**Background**

We supply flap and steering modules to a large maker of model aircraft and small model vehicles. Each module needs a metal gear micro servo: a small position actuator that turns a horn to the angle set by a control pulse. Our customer reopens prices every year, and stripped gears are its main complaint. We need 20,000 servos a year.

**Goals**

- Hold 2 kg on a 10 mm horn (0.2 N·m) lastingly, and give 0.59 N·m for moments, at 7.4 V.
- Turn at 545°/s without load at 7.4 V.
- Follow 0.5 to 2.5 ms pulses over 90° each way, and be unable to turn on past the linkage's limit of 100° each way.
- Free play at the horn of no more than 1.5° when new, so that flaps don't flutter.
- Mass of 15 g.
- Price of 18 euro ex works in the first year, with room for 3% off in each of the next two.

**Constraints**

- Supply is 4.8 to 7.4 V, with no more than 10 W drawn. The lead ends in a three-way servo plug at 2.54 mm pitch.
- The body drops through a panel opening of 24.2 × 12.4 mm and is held by two 2 mm screws 28.5 mm apart.
- There is 21 mm of room below the panel's face and 15.5 mm above it, output included.
- Our horns have the 25-tooth, 4.9 mm spline and an M2.5 screw.
- Use is dry, indoors or in fair weather. The module's closed bay has no moving air.
- The maker is a small precision parts and moulding shop. Its finest gear hob is module 0.3, and its moulds open in one direction, without slides.

## Design

**What the horn asks for**

2 kg at 10 mm is 2 × 9.81 × 0.010 = 0.2 N·m. The 0.59 N·m peak puts 59 N on the same horn. Strength is settled at the peak, heat and wear at the lasting load. The opening is the hard limit: I take a body of 23.8 × 12.0 mm, which leaves 0.2 mm a side. With 0.85 mm walls, no gear can be much over 10 mm across.

**Getting 200:1 into a 12 mm width**

A coreless motor of 10 × 12 mm gives about 5 mN·m at stall and 19,000 rpm free. At 545°/s the output turns at 91 rpm, so the ratio should be near 200.

With module 0.3 as the finest hob, a 32-tooth wheel is already 9.84 mm over its tips, and seven teeth is my smallest pinion. That caps a mesh at 4.6:1. Three meshes, with a coarser last one of 7:23, reach 4.57 × 4.57 × 3.29 = 69:1. Even with a third of the torque kept back for friction, the motor would need about 13 mN·m. So I use four meshes: 7:32, 8:32, 9:30 and 7:23, or 200:1.

Four meshes in a row would need four centre distances of about 6 mm, which fills the 24.2 mm opening before the end gears' own radii are counted. The gears therefore zigzag between two axes 5.98 mm apart: the output's own axis, and a fixed hardened pin of 1.2 mm. The motor stands 5.83 mm beyond the pin.

Tooth faces grow with the load: 0.6, 0.8, 1.55 and 3.5 mm. The last mesh carries 0.59 N·m / 4.6 mm = 128 N, so it takes module 0.4 and a 25° pressure angle. I estimate 580 and 640 MPa at the roots of the last two pinions. Hard-drawn bronze yields near 480 MPa, so these two are 42CrMo4 hardened to 48 HRC. Their wheels see 390 and 435 MPa and are bronze, which also runs well against steel. But 435 MPa is within a tenth of yield on an estimate, so that wheel's root must be worked out closely or its face widened, lest it strip. By their load per millimetre of face, the other two pinions bear at most 2/3 × 580 = 390 MPa and stay bronze.

A hob can't run out through a larger wheel next to it, so each compound gear is a wheel and a pinion made apart. The pinion's teeth are turned down to stubs that press into matching notches in the wheel. Torque goes through the form of the stubs, so the press can be light and the pinion's bore keeps its 0.03 mm play.

**An output that can't be hobbed**

The horn spline has a tooth every 3.14 × 4.9 / 25 = 0.62 mm, against 0.94 mm for module 0.3. I can't hob it on the output gear, so I start from drawn spline bar. Its shank is turned down, pressed through the gear, keyed by a flat and crossed by the stop pin.

The output runs in a 5 × 8 × 2 mm ball bearing at the top. Below, a hardened stainless shaft of 1.6 mm, with a 1.2 mm tail, runs in a bronze bush. The same shaft is the axle of the second compound gear, and its tail turns the potentiometer.

At stall the horn puts 59 × 1.34 = 79 N on the ball bearing and the last mesh about 75 N, so about 150 N if they line up. That is over its static rating of about 120 N. A second bearing on top would share it, but adds 2 mm to the 13.8 mm I have above the panel, and 15.8 mm is over the limit. At the lasting load the bearing sees about 50 N. I keep one for now, but this stays open: a 5 × 9 × 2.5 mm bearing is rated higher, but its seat would cut into the stops, so both must be redrawn.

The stop pin has a 1.75 mm square head that meets two flat shoulders in the top cover at 95° each way. Each contact is 1.0 × 1.6 mm. At stall, 0.59 N·m / 4.44 mm = 133 N gives 83 MPa, against about 110 MPa for moist glass-filled nylon at room temperature.

**Heat, and where the money goes**

Stall current is 7.4 V / 5.5 ohm = 1.35 A. At 0.2 N·m the motor takes about a third of that, 0.46 A, and turns 0.46² × 5.5 = 1.2 W into heat, in a bay without moving air. A nylon case all through would be cheapest, but it would wrap the motor in an insulator. An aluminium case all through cools well, but means three milled pieces.

The 18 euro decides for one milled layer, where it does most. The middle case is 6061-T6, with the motor bonded in its bore, and its deck carries the bush and gear pin. Both covers are moulded in PA6-GF30, which also saves mass. Everything in them can be drawn in one direction: the lead's notch is open at the top, and a moulded rubber grommet fills it. At 20,000 a year the moulds should pay, but that isn't costed yet.

Price also decides the sensor. A magnetic encoder would wear less, but a 5 kΩ potentiometer on the output shaft costs less and still reads the output itself, so the gear play stays outside its reading. Flats on the shafts set its middle to the middle of the stops.

Depth settles the motor's length. The body reaches 18.3 mm below the panel; a 15 mm motor would make it 21.3 mm.

**Wiring, assembly and service**

The board, 20 × 9.6 mm, lies under the motor and is soldered straight onto its two lugs. These differ in width, so it fits one way only. Three fine wires loop to the potentiometer, long enough to solder everything outside the case. The lead has three 1 mm wires, and its plug carries 3 A.

Bush and gear pin are pressed into the deck, the sensor shaft stands in the bush, and the three compound gears are lowered on with grease. The output is pressed onto the shaft with an anvil under its tip. The top cover, with its bearing, slides over. The potentiometer is pushed on from below and bonded. The bottom cover then brings in motor, board and grommet while the motor's glue is wet. Its two pegs set the motor's angle. Four 1.2 × 21 mm screws from below clamp all three layers.

Those screws also free the top cover for service. The output must then be pulled out, with or without its shaft, before the gears lift out. The motor is bonded for good.

**Check against the brief**

- 0.2 N·m lasting: to be tested for heat and wear. Over 26 cm² in still air, at 10 W/m²K, 1.2 W warms the case by about 45 K, so the coil's temperature must be worked out first. The bronze flanks will bed in.
- 0.59 N·m peak: likely missed with this motor. The motor gives 5 mN·m × 200 = 1.0 N·m. The duty cap and the fuse take 1% each, so the train must pass 0.59 / 0.98 = 60%; I estimate 62%. Just 0.17 ohm in lead and bridge, or a winding 8 K warmer, uses up the difference, so the motor must have a lower resistance at the same torque per ampere, with its draw still capped. The ball bearing is over its static rating here, even for moments, and the shaft below the output bears 85 N × 3.65 mm / 0.40 mm³, or 750 to 800 MPa, in bending, so stall is for moments only.
- 545°/s: to be tested. It takes 18,200 of the motor's 19,000 rpm.
- Travel: the limit is met at stall torque and room temperature, as the stops act at 95°, inside the 100°. A blow on them at full speed, with the nylon warm, is to be worked out for stops and teeth and then tested, since the rotor's momentum adds to the torque. Following the pulses over 90° each way is up to the firmware and is to be tested.
- Free play of 1.5°: to be tested. I estimate 1.1°. The shafts stand 0.02 mm close to take up play.
- 15 g: missed. My estimate is 17 g with the plug. The metal gears and the aluminium case are the price of strength and cooling. I must ask the buyer whether 17 g will do; if not, the middle case has to be moulded too, which saves 1.4 cm³ × (2.70 − 1.36) g/cm³ = 1.9 g, and the wheels must give up the rest. Whether nylon still cools the motor and holds the gear pin must be worked out first.
- 10 W: to be tested. At stall the motor takes 7.4² / 5.5 = 9.96 W and the logic about 0.07 W, together 10.03 W, which is just over. The resistance of lead and bridge lowers the current a little, but the motor's own can lie several per cent under 5.5 ohm, so a test must decide. The firmware also caps the bridge's duty in a stall, by the draw measured on each servo. At 5.5 ohm, 99% gives 9.96 × 0.99 + 0.07 = 9.93 W, for 1% of the torque. A reversal at full speed can draw nearly twice the stall current, so the firmware must cap the duty there too.
- Supply: to be tested at 4.8 V, where the stall torque falls by about a third.
- Opening, spline and plug: met, with 0.2 mm a side in the opening, 25 teeth on 4.9 mm with an M2.5 thread, and three ways at 2.54 mm. The lead has no room beside the body, so that end must go in first, at a slant; how thick a panel allows this is to be tested.
- Mounting screws: met. The pitch is 28.5 mm. Holes of 2.0 mm would give 2 mm screws no play, so they are 2.4 mm, which leaves (2.4 − 2.0) / 2 = 0.2 mm a side.
- Room: met, 18.3 of 21 mm below and 13.8 of 15.5 mm above.
- Price and yearly cuts: not costed. One milled case layer, the moulded covers and the potentiometer serve them.

Three more weak spots are my own trade-offs. There is no brake, so without supply the servo goes slack; I have yet to ask the buyer whether it may. The fuse lets the 1.35 A of a stall pass, so the firmware must time out a stall. If the controller hangs, it can't, so a watchdog on the board then switches the bridge off. The fuse is there against a short on the board or in the motor: a slow-blow one of 2 A, between the stall's 1.35 A and the plug's 3 A. I allow it 0.05 ohm at most, which costs 0.05 / 5.55 = 0.9% of the stall torque. There are no seals at the shaft or the joints, which suits dry use only.

The lighter build isn't in the model: it has the aluminium middle case and the wheels at their full weight. The board is drawn bare, without the watchdog, the fuse or its other parts.

design.py (build123d, millimetres) builds the pieces and their assembly, and ends with product, the parts list, where each made piece names the folder of its shop programs. Its other words: bodies: what moves as one, the first standing still; joins: how the copies of a body hold; joints: a tree, each at 0 in the pose drawn; stops: copies that meet at the end of a range; couples: gears, screws, belts and cables; cables: drawn only; order: each copy with the way it comes from, and how far; show: about six seconds of the product at work; stands: false if it is held, hung or bolted down; mounted: what a wall, door or bench holds; yearly: how many are made in a year; spec: the ratings, loads, sizes and flows of such a product; drives: what moves each axis; tools: tool points with their payload.

FILE: design.py
import math
from collections import namedtuple

from build123d import *


# Case: three layers of one outline
length, width, height = 23.8, 12.0, 28.6
corner_r = 1.0
bottom_h = 5.1
case_h = 13.2
seam = bottom_h + case_h
wall = 0.85
room_r = width / 2 - wall
draft = 0.5
inside_round = 0.3

# Top cover, outside; heights count from the upper seam
cover_h = height - seam
tab_span, tab_t, tab_round, tab_blend = 32.8, 1.8, 0.15, 0.25
mount_pitch, mount_d, mount_slot = 28.5, 2.4, 1.5  # for two 2 mm mounting screws, with 0.2 a side
ledge_h, edge_round = 5.8, 0.2
plateau_l, plateau_w, plateau_x, plateau_r = 22.6, 10.8, -0.1, 0.8
plateau_round, plateau_rise, plateau_slope = 0.1, 0.35, 1.0  # it falls toward the motor end
panel_l, panel_w, panel_x, panel_depth = 6.0, 9.0, 7.3, 0.15
mark_d, mark_depth, pip_d = 1.4, 0.15, 0.6
tower_r, lobe_r, lobe_x, blend_r = 5.93, 3.6, 0.35, 2.5
step_h, step_in, step_draft, relief_draft = 9.2, 0.55, 2, 5
shaft_hole_d, shaft_hole_edge = 5.3, 0.1

# Four spur meshes, 7:32, 8:32, 9:30 and 7:23, give 200:1
# The last two have hardened steel pinions on bronze wheels; at 0.59 N m the wheels' roots bear 390 and 435 MPa
# The teeth are drawn without the hob's root fillets
backlash = 0.015  # off each gear's tooth
motor_backlash = 0.045  # off the lower wheel's instead: the motor is bonded wherever it lies in its nose's play
Gear = namedtuple("Gear", "module teeth shift tip_d face pressure_angle backlash", defaults=[20, backlash])
motor_pinion = Gear(0.3, 7, 0.6, 2.92, 1.5)
lower_wheel = Gear(0.3, 32, -0.6, 9.84, 0.6, backlash=motor_backlash)
bottom_pinion = Gear(0.3, 8, 0.6, 3.24, 1.1)
centre_wheel = lower_wheel._replace(face=0.8, backlash=backlash)
centre_pinion = Gear(0.3, 9, 0.7, 3.6, 1.85)
top_wheel = Gear(0.3, 30, -0.16, 9.5, 1.55)
top_pinion = Gear(0.4, 7, 0.55, 3.88, 3.8, 25)
output_wheel = Gear(0.4, 23, -0.55, 9.58, 3.5, 25)
centres_in = 0.02  # the shafts stand this much closer, since the load pushes each gear out in its play
wheel_gap, end_play, running_play = 0.2, 0.1, 0.02
gear_play = 0.03  # of the compound gears on their axles, with room for the stubs' press, the quench and the phosphate
# A pinion's teeth are turned down to stubs and pressed into notches in its wheel
# The stubs carry the torque by their form; the press is light, so that the pinion's bore keeps its play
Hub = namedtuple("Hub", "bore_d notch_d web")
bottom_hub, centre_hub, top_hub = Hub(2.1, 2.55, lower_wheel.face), Hub(2.5, 3.0, centre_wheel.face), Hub(2.4, 3.1, 0.9)
dish_d = 6.6  # the top wheel is hollowed down to its web
press, stub_press, pin_press = 0.03, 0.02, 0.02
sleeve_d = 2.0

# The 25-tooth 4.9 mm micro servo spline, with an M2.5 thread for the horn screw
spline_teeth, spline_d, spline_root_d, spline_land = 25, 4.9, 4.3, 0.12
spline_rise, spline_lead, spline_tip_d = 3.5, 0.6, 4.2
horn_thread, horn_pitch, horn_thread_l, horn_drill_l, horn_mouth_d = 2.5, 0.45, 4.0, 7.8, 3.1
# No hob is fine enough for it: it is a shaft of drawn spline bar that passes through the output gear
# Its shank is pressed in, keyed by a flat, and crossed by the stop pin
shank_bore, shank_flat_y = 3.6, 1.4
journal_bore = 3.8  # clear of the shank, whose press would swell the journal in its bearing

# Axes, in the long middle plane
output_x = (width - length) / 2
pin_x = output_x + output_wheel.module * (output_wheel.teeth + top_pinion.teeth) / 2 - centres_in
motor_x = pin_x + motor_pinion.module * (motor_pinion.teeth + lower_wheel.teeth) / 2 - centres_in
travel = 95  # to each stop; the pulses command 90 each way

# Levels of the gear stack, from the upper seam
deck_z, deck_t, well_t = -1.5, 1.7, 1.1  # the deck is thinner over the motor
ceiling_z, well_z = deck_z - deck_t, deck_z - well_t
bottom_wheel_z = deck_z + end_play
centre_wheel_z = bottom_wheel_z + lower_wheel.face + wheel_gap
top_wheel_z = centre_wheel_z + centre_wheel.face + wheel_gap
output_z = top_wheel_z + top_wheel.face + 0.25
hub_d, hub_h, shoulder_d, shoulder_h = 7.6, 1.9, 6.0, 0.1
bearing_z = output_z + output_wheel.face + hub_h
motor_pinion_z = deck_z - 0.05

# Output bearing MR85; the journal slides in it, so that no fitting force passes through the balls
bearing_bore, bearing_d, bearing_w = 5.0, 8.0, 2.0
outer_ring_bore, ring_chamfer, ball_d, ball_play = 7.0, 0.1, 1.2, 0.02
journal_d, journal_l = bearing_bore - 0.005, bearing_w + 0.1
output_h = output_wheel.face + hub_h + journal_l
spline_h = cover_h + spline_rise - output_z - output_h
recess_d, recess_depth = 5.0, 2.3  # it leaves a full rim under the teeth
shank_flat_l = output_h - journal_l + 0.3
lead_in = 0.15

# Stop pin: the flanks of its square head meet the stops; the head lies on the wheel, which keeps it square
stop_w, stop_reach, stop_d, stop_shank_l = 1.75, 4.94, 1.2, 3.0
stop_z, stop_head_l = output_wheel.face + stop_w / 2, stop_reach - hub_d / 2

# Gear pin
pin_d, pin_l = 1.2, 11.0
pin_bore, pin_seat_d, pin_z = pin_d + gear_play, pin_d - pin_press, well_z

# Sensor shaft: the centre gear's axle and the output's lower journal. Heights count from its shoulder
# It has no step where it leaves the spline shaft; at stall, with a 10 mm horn, it bears 750 MPa there
shaft_d, shaft_l, tail_d, tail_l = 1.6, 6.1, 1.2, 5.6
shaft_z = centre_wheel_z + end_play
shaft_bore, tail_bore, socket_d = shaft_d + gear_play, tail_d + running_play, shaft_d - pin_press
neck_r, point_d, point_l = 0.1, 0.7, 0.4
# One flat keys it to the spline shaft and one to the potentiometer; with the shank's flat they set the wiper to the stops
key_y, key_l, tail_flat_y, tail_flat_l = 0.55, 1.4, 0.38, 2.5
socket_l = shaft_z + shaft_l - key_l - output_z

# Bush: its neck rises past the bottom wheel and carries the centre gear and, under a push on the horn, the shaft's shoulder
bush_d, bush_l, bush_flange_d, bush_flange_t, bush_recess_d = 3.0, 1.65, 4.0, 0.3, 4.1
bush_neck_d, bush_neck_h, bush_mouth_d, bush_relief_d, bush_relief_l = 1.9, centre_wheel_z - deck_z, 1.42, 1.6, 0.95

# Top cover, inside
gear_room_h, tower_room_r, tower_room_h = 4.9, 5.1, top_wheel_z + top_wheel.face + top_pinion.face + end_play
seat_d, seat_lead = bearing_d + 0.06, 0.3
ribs, rib_r, rib_tip_d = 12, 0.3, bearing_d - 0.1  # crush ribs centre the bearing and take up the moulding's scatter
relief_d, relief_h = 6.6, 0.1
lobe_room_r, lobe_room_h, pin_boss_d = 2.7, 8.4, 2.8
socket_h = pin_z + pin_l + 0.4
register_w, register_y = 0.6, 4.5

# Four thread-forming case screws from below
screw_d, screw_l, screw_head_d, screw_head_h = 1.2, 21.0, 2.2, 0.5
screw_head_r, cross_l, cross_w, cross_depth = 0.25, 1.3, 0.3, 0.4
screw_inset, screw_hole_d, pilot_d, pilot_depth = 1.5, 1.4, 1.0, 3.9
screw_spans = length - 2 * screw_inset, width - 2 * screw_inset

# Motor and potentiometer
supply_volts, motor_ohms = 7.4, 5.5
motor_d, motor_l, motor_bore = 10.0, 12.0, 10.1
nose_d, nose_h, nose_bore = 3.96, 0.8, 4.0
motor_shaft_d, motor_shaft_l = 1.0, 2.5
motor_pinion_bore = motor_shaft_d - 0.015
can_bore, can_wall, magnet_d, cap_h, cup_d, cup_wall, motor_gap = 9.0, 0.5, 7.2, 1.6, 8.6, 0.5, 0.3
lug_pitch, lug_w, lug_t, lug_l = 7.0, 0.7, 0.25, 2.0
motor_lug_widths = 0.5, 0.8  # minus and plus; the plus lug enters only its own hole in the board
pot_l, pot_h, pot_play, pot_rotor_d = 10.4, 3.2, 0.05, 4.0
pot_wiper_d, pot_wiper_t, pot_gap, pot_mouth_l = 7.4, 1.1, 0.05, 1.0
pot_lug_x, pot_lug_pitch, pot_lug_l = 4.2, 2.0, 1.5

# Middle case, inside
bay_end_x, bay_r = output_x - room_r + pot_l + 2 * pot_play, 2.1
window_w = 8.2
lip_h, lip_r, lip_inner_r, lip_play = 0.4, room_r - 0.05, 4.4, 0.05
side_lip_x, side_lip_l, end_lip_x = (output_x + pin_x) / 2, 2.2, 3.7
wheel_pocket_r = 5.1
peg_x, peg_pitch, peg_d, peg_h, peg_hole_d, peg_hole_l = 0.9, 9.9, 0.9, 1.0, 1.0, 1.5

# Bottom cover
bottom_draft = 1.0
notch, notch_depth, notch_r, notch_draft = 3.2, 0.55, 1.0, 35
floor_t, boss_reach, boss_r = wall, 3.0, 1.4
post_w, post_y, motor_relief = 1.4, 4.0, 0.3
board_ledges = (peg_x, 3.4, 0.3), (-6.9, 4.3, 0)  # x, y and the gap under the board

# Board, pad, grommet and both ends of the lead
motor_z = seam + well_z - motor_l
pad_l, pad_w, pad_t, pad_r = 9.0, 5.0, 0.5, 1.5
board_l, board_w, board_t, board_corner = 20.0, 9.6, 0.8, 2.5
board_z = motor_z - pad_t
board_notch_w, board_notch_y, board_notch_r = 2.0, 3.7, 0.5
lug_holes, wire_hole_d = (0.7, 1.0), 0.6
pot_wire_x, pot_wire_y, pot_wire_pitch, pot_wire_d = -3.0, -3.6, 1.4, 0.5
lead_d, lead_pad_x, lead_pad_pitch = 1.0, -8.4, 1.8
lead_z = board_z - board_t - lead_d / 2
grommet_w, grommet_foot, grommet_draft, grommet_squeeze = 4.6, floor_t, 3, 0.2
grommet_t, grommet_x, flange_w, flange_t = wall, 0.1 - length / 2, 5.4, 0.6
keeper_w, keeper_h, keeper_l, keeper_squeeze = 4.0, 1.4, 1.05, 0.1
plug_l, plug_w, plug_t, plug_pitch = 14.0, 7.8, 2.6, 2.54  # JR servo plug
plug_key, crimp_w, crimp_l, contact_w, contact_l = 0.5, 1.6, 3.0, 0.9, 6.0
latch_x, latch_window = 8.5, (2.5, 1.3, 0.8)
plug_x, plug_y = -24.0, 14.0

ON_BASE = (Align.CENTER, Align.CENTER, Align.MIN)


def level(part, z):
    """The edges that lie at one height."""
    return part.edges().filter_by(lambda e: all(abs((e @ t).Z - z) < 1e-4 for t in (0, 0.5, 1)))


def polar(r, angle):
    return r * math.cos(angle), r * math.sin(angle)


def root_r(gear):
    return gear.module * (gear.teeth / 2 + gear.shift - 1.25)


def half_gap(gear, r, thinning):
    """Half the angle of the gap between two involute teeth at radius r."""
    angle = math.radians(gear.pressure_angle)
    pitch_r = gear.module * gear.teeth / 2
    tooth = gear.module * (math.pi / 2 + 2 * gear.shift * math.tan(angle)) - thinning
    here = math.acos(min(1, pitch_r * math.cos(angle) / r))
    return math.pi / gear.teeth - (tooth / 2 / pitch_r + math.tan(angle) - angle - math.tan(here) + here)


def tooth_gaps(gear, tight=0):
    """All gaps of a gear; a tooth lies on +X."""
    root, tip, thinning = root_r(gear), gear.tip_d / 2 + 0.01, gear.backlash + tight
    start = max(root, gear.module * gear.teeth / 2 * math.cos(math.radians(gear.pressure_angle)))
    with BuildSketch(mode=Mode.PRIVATE) as gap:
        with BuildLine():
            for side in (1, -1):
                flank = ThreePointArc(*[polar(r, side * half_gap(gear, r, thinning)) for r in (start, (start + tip) / 2, tip)])
                if start > root:
                    Line(polar(root, side * half_gap(gear, root, thinning)), flank @ 0)
            for r in (root, tip):
                ThreePointArc(polar(r, -half_gap(gear, r, thinning)), (r, 0), polar(r, half_gap(gear, r, thinning)))
        make_face()
    with BuildSketch(mode=Mode.PRIVATE) as gaps:
        with PolarLocations(0, gear.teeth, start_angle=180 / gear.teeth):
            add(gap.sketch)
    return gaps.sketch


def notched_bore(pinion, hub):
    """A wheel's bore, with a tight notch for each stub of its pinion."""
    with BuildSketch(mode=Mode.PRIVATE) as bore:
        Circle(hub.notch_d / 2)
        add(tooth_gaps(pinion, stub_press), mode=Mode.SUBTRACT)
        Circle(hub.bore_d / 2)
    return bore.sketch


def turned(profile):
    """The half section of a round piece from (diameter, height) corners."""
    with BuildSketch(Plane.XZ, mode=Mode.PRIVATE) as section:
        Polygon(*[(d / 2, z) for d, z in profile], align=None)
    return section.sketch


def keyhole(inset):
    """The plan of the tower and its lobe, blended."""
    with BuildSketch(mode=Mode.PRIVATE) as plan:
        with Locations((output_x, 0)):
            Circle(tower_r - inset)
        with Locations((lobe_x, 0)):
            Circle(lobe_r - inset)
        fillet([v for v in plan.vertices() if abs(v.Y) > 1], blend_r + inset)
    return plan.sketch


def d_shape(r, end_x, corner):
    """Round about the output axis, and square toward the motor."""
    with BuildSketch(mode=Mode.PRIVATE) as plan:
        Circle(r)
        Rectangle(end_x, 2 * r, align=(Align.MIN, Align.CENTER))
        fillet(plan.vertices().group_by(Axis.X)[-1], corner)
    return plan.sketch


def flatted(d, flat_y):
    """A round section with one flat toward +Y."""
    with BuildSketch(mode=Mode.PRIVATE) as section:
        Circle(d / 2)
        with Locations((0, flat_y)):
            Rectangle(d, d, align=(Align.CENTER, Align.MIN), mode=Mode.SUBTRACT)
    return section.sketch


def top_cover_skin():
    """The top cover's outside."""
    slope = Plane.XY.offset(ledge_h + plateau_rise).rotated((0, plateau_slope, 0))
    with BuildPart(mode=Mode.PRIVATE) as tabs:
        with BuildSketch():
            RectangleRounded(tab_span, width, corner_r)
        extrude(amount=tab_t, taper=draft)
        fillet(level(tabs, tab_t), tab_round)
        Box(length - 2 * corner_r, width, tab_t, align=ON_BASE, mode=Mode.SUBTRACT)
    with BuildPart(mode=Mode.PRIVATE) as body:
        with BuildSketch():
            RectangleRounded(length, width, corner_r)
        extrude(amount=ledge_h, taper=draft)
        fillet(level(body, ledge_h), edge_round)
    # The blends at the tabs' roots run out round the body's corners
    with BuildPart(mode=Mode.PRIVATE) as blends:
        add(body.part)
        Box(2 * length, 2 * width, tab_t, align=ON_BASE)
        shelf = blends.faces().filter_by(Plane.XY).sort_by(Axis.Z)[1]
        fillet(shelf.inner_wires()[0].edges(), tab_blend)
        with BuildSketch(Plane.XY.offset(tab_t)):
            Rectangle(length + corner_r, width - 2 * edge_round)
        extrude(amount=2 * tab_blend, taper=30, mode=Mode.INTERSECT)
    with BuildPart(mode=Mode.PRIVATE) as skin:
        add([body.part, tabs.part, blends.part])
        # Plateau, with its panel and mould mark
        with BuildSketch(Plane.XY.offset(ledge_h)):
            with Locations((plateau_x, 0)):
                RectangleRounded(plateau_l, plateau_w, plateau_r)
        extrude(amount=2 * plateau_rise, taper=relief_draft)
        split(bisect_by=slope, keep=Keep.BOTTOM)
        fillet(skin.faces().sort_by(Axis.Z)[-1].edges(), plateau_round)
        with BuildSketch(slope.offset(-panel_depth)):
            with Locations((panel_x, 0)):
                RectangleRounded(panel_l, panel_w, plateau_r)
        extrude(amount=2 * panel_depth, taper=-relief_draft, mode=Mode.SUBTRACT)
        with Locations(slope.offset(-panel_depth - mark_depth) * Pos(panel_x, 0)):
            Cone(mark_d / 2 - mark_depth, mark_d / 2, mark_depth, align=ON_BASE, mode=Mode.SUBTRACT)
            Cone(pip_d / 2, pip_d / 4, mark_depth, align=ON_BASE)
        # Tower and lobe, in two steps
        foot = ledge_h - 2 * edge_round
        extrude(Pos(Z=foot) * keyhole(0), amount=step_h - foot, taper=draft)
        fillet(level(skin, step_h), edge_round)
        extrude(Pos(Z=step_h) * keyhole(step_in), amount=cover_h - step_h, taper=step_draft)
        fillet(level(skin, cover_h), edge_round)
        # Broken edge of the spline's hole
        with Locations((output_x, 0, cover_h - shaft_hole_edge)):
            Cone(shaft_hole_d / 2, shaft_hole_d / 2 + shaft_hole_edge, shaft_hole_edge, align=ON_BASE, mode=Mode.SUBTRACT)
        # Mounting holes, open to the tabs' ends
        with BuildSketch():
            with PolarLocations(mount_pitch / 2, 2):
                Circle(mount_d / 2)
                Rectangle(tab_span - mount_pitch, mount_slot, align=(Align.MIN, Align.CENTER))
        extrude(amount=tab_t, mode=Mode.SUBTRACT)
    return skin.part


def top_cover_room():
    """The room inside the top cover."""
    with BuildPart(mode=Mode.PRIVATE) as room:
        with BuildSketch():
            SlotOverall(length - 2 * wall, 2 * room_r)
        extrude(amount=gear_room_h, taper=draft)
        fillet(level(room, gear_room_h), inside_round)
        # Two ribs against the tips of the case's end lip
        with BuildSketch():
            with Locations((end_lip_x - lip_play - register_w / 2, 0)), GridLocations(0, width, 1, 2):
                RectangleRounded(register_w, width - 2 * register_y, lead_in)
        extrude(amount=gear_room_h, taper=-draft, mode=Mode.SUBTRACT)
        with BuildSketch():
            with Locations((output_x, 0)):
                Circle(tower_room_r)
            with Locations((lobe_x, 0)):
                Circle(lobe_room_r)
        extrude(amount=tower_room_h)
        # Track of the stop pin; its two flat ends are the stops
        with BuildSketch(Plane.XY.offset(tower_room_h)):
            with Locations((output_x, 0)):
                Circle(tower_room_r)
                half = math.radians(180 - travel)
                apex = stop_w / 2 / math.sin(half)
                x, y = polar(width, half)
                Polygon((apex, 0), (apex + x, -y), (width, -y), (width, y), (apex + x, y), align=None, mode=Mode.SUBTRACT)
        extrude(amount=bearing_z - tower_room_h)
        # Coring round the gear pin's boss
        with BuildSketch(Plane.XY.offset(tower_room_h)):
            with Locations((lobe_x, 0)):
                Circle(lobe_room_r)
            with Locations((pin_x, 0)):
                Circle(pin_boss_d / 2, mode=Mode.SUBTRACT)
                Rectangle(width, width, align=(Align.MAX, Align.CENTER), mode=Mode.SUBTRACT)
        extrude(amount=lobe_room_h - tower_room_h)
        # Bearing seat, relief for the inner ring and the spline's hole
        seat_top = bearing_z + bearing_w
        revolve(Pos(output_x, 0) * turned([
            (0, tower_room_h), (seat_d, tower_room_h), (seat_d, seat_top),
            (relief_d, seat_top), (relief_d, seat_top + relief_h), (shaft_hole_d, seat_top + relief_h), (shaft_hole_d, cover_h - shaft_hole_edge),
            (0, cover_h - shaft_hole_edge)]),
            Axis((output_x, 0, 0), (0, 0, 1)))
        with Locations((output_x, 0, bearing_z)), PolarLocations(rib_tip_d / 2 + rib_r, ribs):
            Cone(rib_r / 2, rib_r, seat_lead, align=ON_BASE, mode=Mode.SUBTRACT)
            with Locations((0, 0, seat_lead)):
                Cylinder(rib_r, bearing_w - seat_lead, align=ON_BASE, mode=Mode.SUBTRACT)
        # Snug socket of the gear pin, and pilots of the case screws
        with Locations((pin_x, 0, tower_room_h)):
            Cylinder(pin_d / 2, socket_h - tower_room_h, align=ON_BASE)
            Cone(pin_d / 2 + lead_in, pin_d / 2, 2 * lead_in, align=ON_BASE)
        with GridLocations(*screw_spans, 2, 2):
            Cylinder(pilot_d / 2, pilot_depth, align=ON_BASE)
            Cone(screw_hole_d / 2, pilot_d / 2, 2 * lead_in, align=ON_BASE)
    return room.part


def make_top_cover():
    with BuildPart() as cover:
        add(top_cover_skin())
        add(top_cover_room(), mode=Mode.SUBTRACT)
    return cover.part


def case_cavity():
    """The plan of the potentiometer's bay, the motor's bore and the window between them."""
    with BuildSketch(mode=Mode.PRIVATE) as plan:
        with Locations((output_x, 0)):
            add(d_shape(room_r, bay_end_x - output_x, bay_r))
        with Locations((motor_x, 0)):
            Circle(motor_bore / 2)
        Rectangle(motor_x - output_x, window_w)
    return plan.sketch


def motor_well():
    """The plan of the cavity's deeper part: the motor's bore, and a bay under the gear pin."""
    with BuildSketch(mode=Mode.PRIVATE) as plan:
        with Locations((motor_x, 0)):
            Circle(motor_bore / 2)
        SlotCenterPoint((motor_x / 2, 0), (pin_x + pin_d, 0), 2 * bay_r)
    return plan.sketch


def deck_pocket():
    """The plan of the sunken gear deck."""
    with BuildSketch(mode=Mode.PRIVATE) as plan:
        SlotCenterToCenter(-2 * output_x, 2 * lip_inner_r)
        with Locations((output_x, 0), (pin_x, 0)):
            Circle(wheel_pocket_r)
    return plan.sketch


lip_gaps = (-length / 2, side_lip_x - side_lip_l / 2), (side_lip_x + side_lip_l / 2, end_lip_x)


def make_middle_case():
    with BuildPart() as case:
        with BuildSketch():
            RectangleRounded(length, width, corner_r)
        extrude(amount=case_h)
        # Lips that locate the top cover: one round the motor end, and one each side between the wheels
        with BuildSketch(Plane.XY.offset(case_h)):
            SlotCenterToCenter(-2 * output_x, 2 * lip_r)
        extrude(amount=lip_h)
        chamfer(level(case, case_h + lip_h), lead_in)
        for start, end in lip_gaps:
            with Locations(((start + end) / 2, 0, case_h)):
                Box(end - start, width, lip_h, align=ON_BASE, mode=Mode.SUBTRACT)
        extrude(Pos(Z=case_h + deck_z) * deck_pocket(), amount=lip_h - deck_z, mode=Mode.SUBTRACT)
        extrude(case_cavity(), amount=case_h + ceiling_z, mode=Mode.SUBTRACT)
        extrude(motor_well(), amount=case_h + well_z, mode=Mode.SUBTRACT)
        # Seats of the bush, the gear pin and the motor's nose
        with Locations((output_x, 0, case_h + deck_z)):
            CounterBoreHole(bush_d / 2, bush_recess_d / 2, bush_flange_t, deck_t)
        with Locations((pin_x, 0, case_h + deck_z)):
            Hole(pin_seat_d / 2, well_t)
        with Locations((motor_x, 0, case_h + deck_z)):
            Hole(nose_bore / 2, well_t)
        with GridLocations(*screw_spans, 2, 2):
            Cylinder(screw_hole_d / 2, case_h, align=ON_BASE, mode=Mode.SUBTRACT)
        with Locations((peg_x, 0)), GridLocations(0, peg_pitch, 1, 2):
            Cylinder(peg_hole_d / 2, peg_hole_l, align=ON_BASE, mode=Mode.SUBTRACT)
    return case.part


def bottom_cover_room():
    """The room inside the bottom cover."""
    with BuildPart(mode=Mode.PRIVATE) as room:
        with BuildSketch(Plane.XY.offset(bottom_h)) as plan:
            Rectangle(length - 2 * wall, 2 * room_r)
            with GridLocations(length, width, 2, 2):
                RectangleRounded(2 * boss_reach, 2 * boss_reach, boss_r, mode=Mode.SUBTRACT)
            fillet([v for v in plan.vertices() if max(abs(v.X) - length / 2, abs(v.Y) - width / 2) > -wall - 0.01], 1.5 * inside_round)
        extrude(amount=floor_t - bottom_h, taper=bottom_draft)
        fillet(level(room, floor_t), inside_round)
        with Locations((motor_x, 0, motor_z - motor_relief)):
            Cylinder(motor_bore / 2, bottom_h - motor_z + motor_relief, align=ON_BASE)
        # Posts under the pegs, and ledges under the board
        for x, y, top in ((peg_x, post_y, bottom_h), *[(x, y, board_z - board_t - gap) for x, y, gap in board_ledges]):
            with BuildSketch(Plane.XY.offset(top)):
                with Locations((x, width / 2), (x, -width / 2)):
                    RectangleRounded(post_w, width - 2 * y, inside_round)
            extrude(amount=floor_t - top, taper=-draft, mode=Mode.SUBTRACT)
    return room.part


def bottom_cover_skin():
    """The bottom cover's outside, with a notch at each corner for a screw's head."""
    with BuildPart(mode=Mode.PRIVATE) as skin:
        with BuildSketch(Plane.XY.offset(bottom_h)):
            RectangleRounded(length, width, corner_r)
        extrude(amount=-bottom_h, taper=bottom_draft)
        fillet(level(skin, 0), edge_round)
        with BuildSketch():
            with GridLocations(length, width, 2, 2):
                RectangleRounded(2 * notch, 2 * notch, notch_r)
        extrude(amount=notch_depth, taper=notch_draft, mode=Mode.SUBTRACT)
    return skin.part


def grommet_notch():
    """The notch in the end wall under the output."""
    with BuildPart(mode=Mode.PRIVATE) as gap:
        with BuildSketch(Plane.XY.offset(bottom_h)):
            with Locations((-length / 2, 0)):
                Rectangle(3.5 * wall, grommet_w)
        extrude(amount=grommet_foot - bottom_h, taper=grommet_draft)
    return gap.part


def make_bottom_cover():
    with BuildPart() as cover:
        add(bottom_cover_skin())
        add(bottom_cover_room(), mode=Mode.SUBTRACT)
        add(grommet_notch(), mode=Mode.SUBTRACT)
        # Holes for the screws, and two pegs that locate it on the case
        with GridLocations(*screw_spans, 2, 2):
            Cylinder(screw_hole_d / 2, bottom_h, align=ON_BASE, mode=Mode.SUBTRACT)
        with Locations((peg_x, 0, bottom_h)), GridLocations(0, peg_pitch, 1, 2):
            Cylinder(peg_d / 2, peg_h, align=ON_BASE)
        chamfer(level(cover, bottom_h + peg_h), lead_in)
    return cover.part


output_profile = [(journal_d - 2 * lead_in, output_h), (journal_d, output_h - 2 * lead_in), (journal_d, output_h - journal_l),
                  (shoulder_d, output_h - journal_l), (shoulder_d, output_h - journal_l - shoulder_h), (hub_d, output_h - journal_l - shoulder_h),
                  (hub_d, output_wheel.face), (output_wheel.tip_d, output_wheel.face), (output_wheel.tip_d, 0)]
shank_profile = [(shank_bore + press - 2 * lead_in, -output_h), (shank_bore + press, 2 * lead_in - output_h), (shank_bore + press, 0)]


def make_output_gear():
    with BuildPart() as gear:
        revolve(turned([(0, recess_depth), (0, output_h), *output_profile, (recess_d, 0), (recess_d, recess_depth)]))
        extrude(tooth_gaps(output_wheel), amount=output_wheel.face, mode=Mode.SUBTRACT)
        extrude(flatted(shank_bore, shank_flat_y), amount=output_h, mode=Mode.SUBTRACT)
        with Locations((0, 0, output_h)):
            Hole(journal_bore / 2, journal_l)
        # Seat of the stop pin
        with Locations(Plane((-hub_d / 2, 0, stop_z), z_dir=(-1, 0, 0))):
            Hole(stop_d / 2, hub_d / 2)
    return gear.part


def spline_outline():
    """The corners of the spline's section."""
    pitch, land = 2 * math.pi / spline_teeth, spline_land / spline_d
    one = [(spline_d / 2, -land), (spline_d / 2, land), (spline_root_d / 2, pitch / 2 - land), (spline_root_d / 2, pitch / 2 + land)]
    return [polar(r, k * pitch + a) for k in range(spline_teeth) for r, a in one]


def socket_section():
    """The keyed part of the sensor shaft's seat."""
    return flatted(socket_d, key_y - pin_press / 2)


def make_spline_shaft():
    """Its shoulder lies at 0."""
    with BuildPart() as shaft:
        with BuildSketch():
            Polygon(*spline_outline(), align=None)
        extrude(amount=spline_h)
        revolve(turned([(spline_tip_d, spline_h), (2 * spline_d - spline_tip_d, spline_h - 2 * spline_lead), (2 * spline_d, spline_h)]), mode=Mode.SUBTRACT)
        revolve(turned([(0, -output_h), *shank_profile, (0, 0)]))
        with Locations((0, shank_flat_y + press / 2, -output_h)):
            Box(shank_bore, shank_bore, shank_flat_l, align=(Align.CENTER, Align.MIN, Align.MIN), mode=Mode.SUBTRACT)
        with Locations((0, 0, spline_h)):
            CounterSinkHole(horn_thread / 2, horn_mouth_d / 2, horn_thread_l, 90)
            Hole((horn_thread - horn_pitch) / 2, horn_drill_l)
        # Seat of the sensor shaft: round, then with a flat
        with Locations(Location((0, 0, -output_h), (180, 0, 0))):
            CounterSinkHole(socket_d / 2, socket_d / 2 + lead_in, socket_l, 90)
        extrude(socket_section(), amount=-output_h, mode=Mode.SUBTRACT)
        # Cross hole for the stop pin
        with Locations(Plane((-shank_bore, 0, stop_z - output_h), z_dir=(-1, 0, 0))):
            Hole(stop_d / 2, shank_bore)
    return shaft.part


stop_shank_profile = [(stop_d + press - 2 * lead_in, -stop_shank_l), (stop_d + press, 2 * lead_in - stop_shank_l), (stop_d + press, 0)]


def make_stop_pin():
    """The underside of its head lies at 0."""
    with BuildPart() as pin:
        Box(stop_w, stop_w, stop_head_l, align=ON_BASE)
        # The shank's knurl is drawn smooth
        revolve(turned([(0, -stop_shank_l), *stop_shank_profile, (0, 0)]))
    return pin.part


def wheel(gear, pinion, hub):
    with BuildPart() as part:
        Cylinder(gear.tip_d / 2, gear.face, align=ON_BASE)
        extrude(tooth_gaps(gear), amount=gear.face, mode=Mode.SUBTRACT)
        extrude(notched_bore(pinion, hub), amount=gear.face, mode=Mode.SUBTRACT)
        if hub.web < gear.face:
            with Locations((0, 0, gear.face)):
                Hole(dish_d / 2, gear.face - hub.web)
    return part.part


def pinion_profile(gear, its_wheel, hub, sleeve):
    """A pinion's outside from its foot up: sleeve, stubs, teeth. Its wheel's underside lies at 0."""
    stub_d, top = hub.notch_d + stub_press, its_wheel.face + gear.face
    foot = [(sleeve_d, -sleeve), (sleeve_d, 0)] if sleeve else []
    return [*foot, (stub_d - 2 * lead_in, 0), (stub_d, lead_in), (stub_d, hub.web), (gear.tip_d, hub.web), (gear.tip_d, top)]


def pinion(gear, profile, bore):
    (_, foot), (_, top) = profile[0], profile[-1]
    with BuildPart() as part:
        revolve(turned([(bore, foot), *profile, (bore, top)]))
        extrude(tooth_gaps(gear), amount=top, mode=Mode.SUBTRACT)
    return part.part


bottom_pinion_profile = pinion_profile(bottom_pinion, lower_wheel, bottom_hub, bottom_wheel_z - deck_z)
centre_pinion_profile = pinion_profile(centre_pinion, centre_wheel, centre_hub, 0)
top_pinion_profile = pinion_profile(top_pinion, top_wheel, top_hub, 0)
motor_pinion_profile = [(motor_pinion.tip_d, 0), (motor_pinion.tip_d, motor_pinion.face)]
bush_profile = [(bush_d + press - 2 * lead_in, -bush_l), (bush_d + press, lead_in - bush_l), (bush_d + press, -bush_flange_t),
                (bush_flange_d, -bush_flange_t), (bush_flange_d, 0), (bush_neck_d, 0), (bush_neck_d, bush_neck_h)]
shaft_profile = [(point_d, -tail_l), (tail_d, point_l - tail_l), (tail_d, 0), (shaft_d, 0), (shaft_d, shaft_l - 2 * lead_in), (shaft_d - 2 * lead_in, shaft_l)]


def make_lower_wheel():
    return wheel(lower_wheel, bottom_pinion, bottom_hub)


def make_centre_wheel():
    return wheel(centre_wheel, centre_pinion, centre_hub)


def make_top_wheel():
    return wheel(top_wheel, top_pinion, top_hub)


def make_bottom_pinion():
    return pinion(bottom_pinion, bottom_pinion_profile, pin_bore)


def make_centre_pinion():
    return pinion(centre_pinion, centre_pinion_profile, shaft_bore)


def make_top_pinion():
    return pinion(top_pinion, top_pinion_profile, pin_bore)


def make_motor_pinion():
    return pinion(motor_pinion, motor_pinion_profile, motor_pinion_bore)


def make_bush():
    """The flange's top lies at 0."""
    with BuildPart() as bush:
        revolve(turned([(0, -bush_l), *bush_profile, (0, bush_neck_h)]))
        with Locations((0, 0, bush_neck_h)):
            CounterSinkHole(tail_bore / 2, bush_mouth_d / 2, bush_neck_h + bush_l, 90)
        with Locations(Location((0, 0, -bush_l), (180, 0, 0))):
            Hole(bush_relief_d / 2, bush_relief_l)
    return bush.part


def make_sensor_shaft():
    with BuildPart() as shaft:
        revolve(turned([(0, -tail_l), *shaft_profile, (0, shaft_l)]))
        fillet(level(shaft, 0).sort_by(SortBy.RADIUS)[0], neck_r)
        for y, z, long in ((key_y, shaft_l - key_l, key_l), (tail_flat_y, -tail_l, tail_flat_l)):
            with Locations((0, y, z)):
                Box(shaft_d, shaft_d, long, align=(Align.CENTER, Align.MIN, Align.MIN), mode=Mode.SUBTRACT)
    return shaft.part


def board_outline():
    """The board's plan: corners cut for the screw bosses, notches for the two posts."""
    with BuildSketch(mode=Mode.PRIVATE) as plan:
        Rectangle(board_l, board_w)
        chamfer(plan.vertices(), board_corner)
        with Locations((peg_x, 0)), GridLocations(0, board_w, 1, 2):
            RectangleRounded(board_notch_w, board_w - 2 * board_notch_y, board_notch_r, mode=Mode.SUBTRACT)
    return plan.sketch


def make_board():
    with BuildPart() as board:
        extrude(board_outline(), amount=board_t)
        for side, hole_d in zip((1, -1), lug_holes):
            with Locations((motor_x, side * lug_pitch / 2, board_t)):
                Hole(hole_d / 2)
        with Locations((pot_wire_x, -pot_wire_y, board_t)), GridLocations(pot_wire_pitch, 0, 3, 1):
            Hole(wire_hole_d / 2)
    return board.part


def make_insulating_pad():
    with BuildPart() as pad:
        with BuildSketch():
            RectangleRounded(pad_l, pad_w, pad_r)
        extrude(amount=pad_t)
    return pad.part


def make_grommet():
    """As moulded: larger than its notch and tight on the lead. Its outer face lies at 0, and the lead runs along Z."""
    rise = bottom_h - grommet_foot
    with BuildPart() as grommet:
        with BuildSketch():
            with Locations(Location((0, bottom_h + grommet_squeeze - lead_z), 180)):
                Trapezoid(grommet_w + 2 * grommet_squeeze, rise + 2 * grommet_squeeze, 90 - grommet_draft, align=(Align.CENTER, Align.MIN))
        extrude(amount=grommet_t)
        with Locations((0, grommet_foot - lead_z, grommet_t)):
            Box(flange_w, rise, flange_t, align=(Align.CENTER, Align.MIN, Align.MIN))
        # Keeper: it holds the board's end down on the ledges
        with Locations((0, board_z - keeper_squeeze - lead_z, grommet_t + flange_t)):
            Box(keeper_w, keeper_h, keeper_l, align=(Align.CENTER, Align.MIN, Align.MIN))
        with BuildSketch():
            SlotCenterToCenter(2 * lead_d, lead_d - grommet_squeeze)
        extrude(amount=grommet_t + flange_t, mode=Mode.SUBTRACT)
    return grommet.part


def make_motor_can():
    """The front face lies at 0."""
    # Can, magnet, bearings and brush cap are one solid
    bore, cap_top = motor_shaft_d + 0.08, cap_h - motor_l
    well, magnet_foot = cap_top - cap_h / 2 - 0.1, cap_top + cap_h / 2 + 2 * motor_gap
    with BuildPart() as can:
        revolve(turned([(bore, nose_h), (nose_d - 2 * lead_in, nose_h), (nose_d, nose_h - lead_in), (nose_d, 0), (motor_d - 4 * lead_in, 0),
                        (motor_d, -2 * lead_in), (motor_d, -motor_l), (0, -motor_l), (0, well), (bore, well), (bore, cap_top), (can_bore, cap_top),
                        (can_bore, -can_wall), (magnet_d, -can_wall), (magnet_d, magnet_foot), (bore, magnet_foot)]))
        for side, wide in zip((-1, 1), motor_lug_widths):
            with Locations((0, side * lug_pitch / 2, -motor_l - lug_l)):
                Box(wide, lug_t, lug_l, align=ON_BASE)
    return can.part


def make_motor_rotor():
    # The steel shaft, the commutator disc and the copper cup are one solid
    shaft, cup_bore, rim = motor_shaft_d, cup_d - 2 * cup_wall, -can_wall - motor_gap
    disc_z, foot = cap_h + motor_gap - motor_l, cap_h / 2 - motor_l
    with BuildPart() as rotor:
        revolve(turned([(0, motor_shaft_l), (shaft - 2 * lead_in, motor_shaft_l), (shaft, motor_shaft_l - lead_in), (shaft, disc_z + cap_h / 2),
                        (cup_bore, disc_z + cap_h / 2), (cup_bore, rim), (cup_d, rim), (cup_d, disc_z), (shaft, disc_z), (shaft, foot), (0, foot)]))
    return rotor.part


def make_potentiometer_body():
    r = room_r - pot_play
    with BuildPart() as body:
        extrude(d_shape(r, pot_l - r, bay_r), amount=-pot_h)
        Hole((pot_rotor_d + pot_gap) / 2)
        with Locations((0, 0, -pot_h / 2)):
            Cylinder(pot_wiper_d / 2 + 4 * pot_gap, pot_wiper_t + 2 * pot_gap, mode=Mode.SUBTRACT)
        with Locations((pot_lug_x, 0, -pot_h - pot_lug_l)), GridLocations(0, pot_lug_pitch, 1, 3):
            Box(lug_t, lug_w, pot_lug_l, align=ON_BASE)
    return body.part


def make_potentiometer_rotor():
    with BuildPart() as rotor:
        with Locations((0, 0, -pot_h / 2)):
            Cylinder(pot_rotor_d / 2, pot_h - 4 * pot_gap)
            Cylinder(pot_wiper_d / 2, pot_wiper_t)
        # Its D-shaped hole is tight on the sensor shaft's flat, and opens in a cone
        extrude(flatted(tail_d, tail_flat_y - press), amount=-pot_h, mode=Mode.SUBTRACT)
        with Locations((0, 0, -pot_mouth_l)):
            Cone(point_d / 2, tail_d, pot_mouth_l, align=ON_BASE, mode=Mode.SUBTRACT)
    return rotor.part


def bearing_ring(seat, land):
    """The half section of a ring, chamfered at its seat."""
    edge = seat + math.copysign(2 * ring_chamfer, land - seat)
    return turned([(seat, ring_chamfer), (edge, 0), (land, 0), (land, bearing_w), (edge, bearing_w), (seat, bearing_w - ring_chamfer)])


def make_bearing_inner_ring():
    # Balls and cage are drawn as one ring on the inner ring
    with BuildPart() as ring:
        revolve(bearing_ring(bearing_bore, shoulder_d))
        with Locations((0, 0, bearing_w / 2)):
            Torus((bearing_bore + bearing_d) / 4, ball_d / 2 - ball_play)
    return ring.part


def make_bearing_outer_ring():
    with BuildPart() as ring:
        revolve(bearing_ring(bearing_d, outer_ring_bore))
        with Locations((0, 0, bearing_w / 2)):
            Torus((bearing_bore + bearing_d) / 4, ball_d / 2, mode=Mode.SUBTRACT)
    return ring.part


def make_gear_pin():
    with BuildPart() as pin:
        Cylinder(pin_d / 2, pin_l, align=ON_BASE)
        chamfer(pin.edges().filter_by(GeomType.CIRCLE), pin_d / 10)
    return pin.part


def make_case_screw():
    with BuildPart() as screw:
        revolve(turned([(0, screw_head_h), (screw_head_d, screw_head_h), (screw_head_d, 0), (screw_d, 0), (screw_d, screw_d / 2 - screw_l),
                        (screw_d / 2, -screw_l), (0, -screw_l)]))
        fillet(level(screw, screw_head_h), screw_head_r)
        with BuildSketch(Plane.XY.offset(screw_head_h)):
            Rectangle(cross_l, cross_w)
            Rectangle(cross_w, cross_l)
        extrude(amount=-cross_depth, mode=Mode.SUBTRACT)
    return screw.part


def make_plug():
    """The wires enter at x = 0; two bevelled edges key it."""
    # Its three crimped contacts are left out
    with BuildPart() as plug:
        Box(plug_l, plug_w, plug_t, align=(Align.MIN, Align.CENTER, Align.MIN))
        chamfer(plug.edges().filter_by(Axis.X).group_by(Axis.Z)[-1], plug_key)
        with GridLocations(0, plug_pitch, 1, 3):
            with Locations((0, 0, plug_t / 2)):
                Box(2 * crimp_l, crimp_w, crimp_w, mode=Mode.SUBTRACT)
            with Locations((plug_l, 0, plug_t / 2)):
                Box(2 * contact_l, contact_w, contact_w, mode=Mode.SUBTRACT)
            with Locations((latch_x, 0, plug_t)):
                Box(*latch_window, mode=Mode.SUBTRACT)
    return plug.part


def meshed(gear, mate, mate_angle, toward):
    """The angle at which a gear's gap takes its mate's tooth; toward: the direction from the gear to its mate."""
    return toward + 180 / gear.teeth + (toward + 180 - mate_angle) * mate.teeth / gear.teeth


top_angle = meshed(top_pinion, output_wheel, 0, 180)
centre_angle = meshed(centre_pinion, top_wheel, top_angle, 0)
bottom_angle = meshed(bottom_pinion, centre_wheel, centre_angle, 180)
motor_angle = meshed(motor_pinion, lower_wheel, bottom_angle, 180)


def on(x, z, angle=0):
    """A place on one of the upright axes, z above the upper seam."""
    return Location((x, 0, seam + z), (0, 0, angle))

if __name__ == "__main__":
    case_screw = make_case_screw()
    assembly = Compound(children=[
        Location((0, 0, bottom_h)) * make_middle_case(),  # Middle case-1
        Location((0, 0, seam)) * make_top_cover(),  # Top cover-1
        Location((0, 0, 0)) * make_bottom_cover(),  # Bottom cover-1
        on(output_x, output_z) * make_output_gear(),  # Output gear-1
        on(output_x, output_z + output_h) * make_spline_shaft(),  # Spline shaft-1
        on(output_x, shaft_z) * make_sensor_shaft(),  # Sensor shaft-1
        Location((output_x - hub_d / 2, 0, seam + output_z + stop_z), (0, -90, 0)) * make_stop_pin(),  # Stop pin-1
        on(output_x, bearing_z) * make_bearing_inner_ring(),  # Bearing inner ring-1
        on(output_x, bearing_z) * make_bearing_outer_ring(),  # Bearing outer ring-1
        on(output_x, deck_z) * make_bush(),  # Bush-1
        on(pin_x, pin_z) * make_gear_pin(),  # Gear pin-1
        on(pin_x, top_wheel_z, top_angle) * make_top_wheel(),  # Top wheel-1
        on(pin_x, top_wheel_z, top_angle) * make_top_pinion(),  # Top pinion-1
        on(output_x, centre_wheel_z, centre_angle) * make_centre_wheel(),  # Centre wheel-1
        on(output_x, centre_wheel_z, centre_angle) * make_centre_pinion(),  # Centre pinion-1
        on(pin_x, bottom_wheel_z, bottom_angle) * make_lower_wheel(),  # Lower wheel-1
        on(pin_x, bottom_wheel_z, bottom_angle) * make_bottom_pinion(),  # Bottom pinion-1
        on(motor_x, motor_pinion_z, motor_angle) * make_motor_pinion(),  # Motor pinion-1
        on(motor_x, well_z) * make_motor_can(),  # Motor can-1
        on(motor_x, well_z) * make_motor_rotor(),  # Motor rotor-1
        on(output_x, ceiling_z) * make_potentiometer_body(),  # Potentiometer body-1
        on(output_x, ceiling_z) * make_potentiometer_rotor(),  # Potentiometer rotor-1
        Location((motor_x, 0, board_z)) * make_insulating_pad(),  # Insulating pad-1
        Location((0, 0, board_z), (180, 0, 0)) * make_board(),  # Board-1
        Location(Plane((grommet_x, 0, lead_z), x_dir=(0, 1, 0), z_dir=(1, 0, 0))) * make_grommet(),  # Grommet-1
        *[place * Location((0, 0, notch_depth), (180, 0, 0)) * case_screw for place in GridLocations(*screw_spans, 2, 2)],  # Case screw
        Location((plug_x - plug_l, plug_y, 0)) * make_plug(),  # Plug-1
    ])


def spin(name, x):
    return {"name": name, "type": "hinge", "on": "case", "moves": name, "at": [x, 0, seam], "axis": [0, 0, 1]}


def mesh(follows, drive, small, large, between):
    return {"follows": follows, "drive": drive, "ratio": -large.teeth / small.teeth, "between": between}


def lead_wire(k, finish):
    y, plug_in = k * lead_d, plug_x - plug_l
    return {"d": lead_d, "finish": finish, "through": [
        ["case", [lead_pad_x, k * lead_pad_pitch, lead_z], [-1, -0.8 * k, 0]],
        ["case", [grommet_x + grommet_t + flange_t / 2, y, lead_z], [-1, 0, 0]],
        ["case", [-length / 2, y, lead_z], [-1, 0, 0]],
        ["case", [-19, y - 0.6, 0.8 - 0.25 * y], [-1, -0.1, -0.08]],
        ["case", [plug_in - 4, y - 1.5, lead_d / 2], [-1, 0, 0]],
        ["case", [plug_in - 12 + y, plug_y / 2 - 0.75, lead_d / 2], [0, 1, 0]],
        ["case", [plug_in + 1, plug_y - k * plug_pitch, plug_t / 2], [1, 0, 0]]]}


def pot_wire(k, hole, r, drop, finish):
    """A loop round the bay: with it the potentiometer can be seated while motor and board are still outside the case."""
    lug_z, hole_x = seam + ceiling_z - pot_h - pot_lug_l, pot_wire_x + hole * pot_wire_pitch
    z = lug_z - drop
    return {"d": pot_wire_d, "finish": finish, "through": [
        ["case", [output_x + pot_lug_x, k * pot_lug_pitch, lug_z], [0, 0, -1]],
        ["case", [output_x, r, z], [-1, 0, -0.1]],
        ["case", [output_x - r, 0, z - 0.8], [0, -1, -0.1]],
        ["case", [hole_x - 2, -r, z - 1.6], [1, 0, -0.3]],
        ["case", [hole_x, pot_wire_y, board_z], [0, 0, -1]]]}


# The steel pinions are hardened to 48 HRC, a yield of about 1400 MPa, and phosphated to hold the grease on their axles
bronze, steel, gear_look, nylon = "phosphor bronze", "alloy steel 42CrMo4", "#c9a54e bronze", "PA6-GF30"
motor_name = "coreless DC motor 10 x 12, 7.4 V, 1.35 A and 5 mN m at stall, 19000 rpm"
pot_name = "potentiometer 5 kohm, 10 mm, hollow rotor, 210 degrees"
bearing_name = "ball bearing MR85 5 x 8 x 2"

product = {
    "name": "Metal-gear micro servo",
    "yearly": 20000,
    "pieces": {
        "Middle case": {"folder": "middle_case", "material": "aluminium 6061-T6", "finish": "#dc2a48 anodised aluminium"},
        "Top cover": {"folder": "top_cover", "material": nylon, "finish": "#2b303a plastic"},
        "Bottom cover": {"folder": "bottom_cover", "material": nylon, "finish": "#2b303a plastic"},
        "Output gear": {"folder": "output_gear", "material": bronze, "finish": gear_look},
        "Spline shaft": {"folder": "spline_shaft", "material": bronze, "finish": gear_look},
        "Stop pin": {"folder": "stop_pin", "material": "bolt steel 23MnB4", "finish": "blackened steel"},
        "Sensor shaft": {"folder": "sensor_shaft", "material": "stainless steel 420", "finish": "stainless steel"},
        "Bush": {"folder": "bush", "material": bronze, "finish": gear_look},
        "Top wheel": {"folder": "top_wheel", "material": bronze, "finish": gear_look},
        "Top pinion": {"folder": "top_pinion", "material": steel, "finish": "blackened steel"},
        "Centre pinion": {"folder": "centre_pinion", "material": steel, "finish": "blackened steel"},
        "Centre wheel": {"folder": "centre_wheel", "material": bronze, "finish": gear_look},
        "Lower wheel": {"folder": "lower_wheel", "material": bronze, "finish": gear_look},
        "Bottom pinion": {"folder": "bottom_pinion", "material": bronze, "finish": gear_look},
        "Motor pinion": {"folder": "motor_pinion", "material": bronze, "finish": gear_look},
        "Board": {"folder": "board", "material": "FR4", "finish": "green plastic"},
        "Insulating pad": {"folder": "insulating_pad", "material": "foam", "finish": "black foam"},
        "Grommet": {"folder": "grommet", "material": "rubber NBR", "finish": "black rubber"},
        "Motor can": {"bought": motor_name, "material": "steel", "finish": "nickel", "grams": 3.2},
        "Motor rotor": {"bought": motor_name, "material": "copper", "finish": "copper", "grams": 0.7},
        "Potentiometer body": {"bought": pot_name, "material": "PBT-GF30", "finish": "green plastic", "grams": 0.4},
        "Potentiometer rotor": {"bought": pot_name, "material": "acetal (POM)", "finish": "white plastic", "grams": 0.1},
        "Bearing inner ring": {"bought": bearing_name, "material": "bearing steel 100Cr6", "finish": "steel", "grams": 0.12},
        "Bearing outer ring": {"bought": bearing_name, "material": "bearing steel 100Cr6", "finish": "steel", "grams": 0.13},
        "Gear pin": {"bought": "hardened dowel pin 1.2 x 11 m6", "material": "bearing steel 100Cr6", "finish": "steel", "grams": 0.1},
        "Case screw": {"bought": "thread-forming screw for plastics 1.2 x 21, pan head, cross recess", "material": "steel", "finish": "nickel", "grams": 0.18,
                       "threads": [{"male": True, "d": screw_d, "pitch": -0.4, "from": [0, 0, 6 - screw_l], "to": [0, 0, -screw_l]}]},
        "Plug": {"bought": "JR servo plug, 3 sockets at 2.54 mm, 3 A", "material": "PBT-GF30", "finish": "black plastic", "grams": 0.3},
    },
    "bodies": {
        "case": ["Middle case-1"],
        "output": ["Output gear-1", "Spline shaft-1", "Sensor shaft-1", "Stop pin-1", "Bearing inner ring-1", "Potentiometer rotor-1"],
        "top gear": ["Top wheel-1", "Top pinion-1"],
        "centre gear": ["Centre wheel-1", "Centre pinion-1"],
        "bottom gear": ["Lower wheel-1", "Bottom pinion-1"],
        "rotor": ["Motor rotor-1", "Motor pinion-1"],
    },
    "joins": [
        ["Bush-1", "Middle case-1", "press"], ["Gear pin-1", "Middle case-1", "press"],
        ["Motor can-1", "Middle case-1", "glue"], ["Potentiometer body-1", "Middle case-1", "glue"],
        ["Insulating pad-1", "Motor can-1", "glue"], ["Board-1", "Motor can-1", "solder"],
        ["Bearing outer ring-1", "Top cover-1", "press"],
        ["Spline shaft-1", "Output gear-1", "press"], ["Stop pin-1", "Output gear-1", "press"], ["Stop pin-1", "Spline shaft-1", "press"],
        ["Sensor shaft-1", "Spline shaft-1", "press"], ["Sensor shaft-1", "Potentiometer rotor-1", "press"],
        ["Motor pinion-1", "Motor rotor-1", "press"],
        ["Top pinion-1", "Top wheel-1", "press"], ["Centre pinion-1", "Centre wheel-1", "press"], ["Bottom pinion-1", "Lower wheel-1", "press"],
    ],
    "joints": [
        {**spin("output", output_x), "range": [-travel, travel]},
        # The centre gear runs on the output's sensor shaft; its hinge is listed on the case, about the same axis
        spin("top gear", pin_x), spin("centre gear", output_x), spin("bottom gear", pin_x), spin("rotor", motor_x),
    ],
    # The controller keeps 5 degrees off the stops. Each is a flat nylon face of 1.0 x 1.6, which bears 83 MPa at 0.59 N m.
    "stops": [{"joint": "output", "at": at, "between": ["Stop pin-1", "Top cover-1"]} for at in (-travel, travel)],
    "couples": [
        mesh("top gear", "output", top_pinion, output_wheel, ["Top pinion-1", "Output gear-1"]),
        mesh("centre gear", "top gear", centre_pinion, top_wheel, ["Centre pinion-1", "Top wheel-1"]),
        mesh("bottom gear", "centre gear", bottom_pinion, centre_wheel, ["Bottom pinion-1", "Centre wheel-1"]),
        mesh("rotor", "bottom gear", motor_pinion, lower_wheel, ["Motor pinion-1", "Lower wheel-1"]),
    ],
    # Peak is the stall torque, for moments only, and speed is without load, both at 7.4 V; rated is a third of stall
    "drives": [{"joint": "output", "by": ["Motor can-1", "Motor rotor-1"], "rated": 0.2, "peak": 0.59, "speed": 545, "brake": False}],
    # The 2 kg hang on a horn, 10 from the axis, and ask 0.2 N m; no horn is fitted, so the point lies on the spline's tip
    "tools": [{"on": "Spline shaft-1", "at": [output_x, 0, height + spline_rise], "payload_kg": 2}],
    # Supply: 4.8 to 7.4 V from the receiver through the plug (3 A) and the red and brown wires (28 AWG), 1.35 A at stall.
    # Logic: 3.3 V, 10 mA, from the board's regulator. The orange wire brings the pulse to the controller.
    # Motor: the board's MOSFET H-bridge; the board is soldered straight onto its two lugs.
    # Potentiometer: three fine wires from the board bring 3.3 V and ground, and take the wiper to the controller.
    # On the board, a slow-blow 2 A fuse of at most 0.05 ohm guards against a short, and a watchdog switches the bridge off if the controller hangs.
    # The firmware caps the bridge's duty in a stall, to keep the draw within 10 W.
    # There is no brake or stop button: the controller's firmware must time out a stall, and without supply the servo goes slack.
    "cables": [
        lead_wire(1, "#3a2420 plastic"), lead_wire(0, "#d8283c plastic"), lead_wire(-1, "#e08a1e plastic"),
        pot_wire(-1, -1, 3.6, 3.3, "black plastic"), pot_wire(0, 1, 4.4, 2.6, "yellow plastic"), pot_wire(1, 0, 3.8, 1.9, "red plastic"),
    ],
    "order": [
        {"put": ["Middle case-1"]},
        {"put": ["Bush-1", "Gear pin-1"], "from": [0, 0, 1], "travel": 5},
        # Teeth, bores and the bush get light synthetic grease as they go in; the grease isn't drawn
        # The sensor shaft stands in the bush, so that every gear is lowered onto its axle
        {"put": ["Sensor shaft-1"], "from": [0, 0, 1], "travel": 8},
        *[step for name, its_wheel in (("Bottom", "Lower wheel-1"), ("Centre", "Centre wheel-1"), ("Top", "Top wheel-1")) for step in (
            {"group": f"{name} gear", "steps": [{"put": [its_wheel]}, {"put": [f"{name} pinion-1"], "from": [0, 0, 1], "travel": 5}]},
            {"put": [f"@{name} gear"], "from": [0, 0, 1], "travel": 12})],
        {"group": "output", "steps": [
            {"put": ["Output gear-1"]},
            {"put": ["Spline shaft-1"], "from": [0, 0, 1], "travel": 9},
            {"put": ["Stop pin-1"], "from": [-1, 0, 0], "travel": 4}]},
        # The output is pressed onto the sensor shaft's flat in plain view, with an anvil under the shaft's tip in the empty bay
        {"put": ["@output"], "from": [0, 0, 1], "travel": 8},
        # The bearing is pressed into the cover by its outer ring; the cover then slides over journal and gear pin, with the output at neutral
        {"group": "top", "steps": [{"put": ["Top cover-1"]}, {"put": ["Bearing inner ring-1", "Bearing outer ring-1"], "from": [0, 0, -1], "travel": 11}]},
        {"put": ["@top"], "from": [0, 0, 1], "travel": 16},
        # Motor, potentiometer wires and lead are soldered to the board on the bench
        # The lead comes with grommet and plug already on it; these two are put in steps of their own
        {"group": "motor", "steps": [
            {"put": ["Motor can-1", "Motor rotor-1"]},
            {"put": ["Motor pinion-1"], "from": [0, 0, 1], "travel": 4},
            {"put": ["Insulating pad-1"], "from": [0, 0, -1], "travel": 4},
            {"put": ["Board-1"], "from": [0, 0, -1], "travel": 5}]},
        # The potentiometer, at mid travel, is pushed onto the shaft's lower flat and against the deck
        {"put": ["Potentiometer body-1", "Potentiometer rotor-1"], "from": [0, 0, -1], "travel": 15},
        # The board lies in the bottom cover as the motor enters its glue, so the cover's pegs set the motor's angle
        {"group": "bottom", "steps": [
            {"put": ["Bottom cover-1"]},
            {"put": ["@motor"], "from": [0, 0, 1], "travel": 6},
            {"put": ["Grommet-1"], "from": [0, 0, 1], "travel": 6}]},
        {"put": ["@bottom"], "from": [0, 0, -1], "travel": 16},
        {"put": [f"Case screw-{k}" for k in (1, 2, 3, 4)], "from": [0, 0, -1], "travel": 23},
        {"put": ["Plug-1"], "from": [1, 0, 0], "travel": 5},
    ],
    "show": [
        {"move": {"output": 90}, "seconds": 1.2}, {"move": {"output": -90}, "seconds": 2}, {"move": {"output": 45}, "seconds": 1.2},
        {"move": {"output": -45}, "seconds": 0.9}, {"move": {"output": 0}, "seconds": 0.7},
    ],
    "stands": False,
    "mounted": ["Top cover-1"],
    "spec": {"grams": 15, "volts": supply_volts, "watts": 10, "size": [None, None, height + spline_rise],
             "mates": [["Spline shaft-1", "M2.5"]], "loads": [{"joint": "output", "newton_metres": 0.59}]},
}
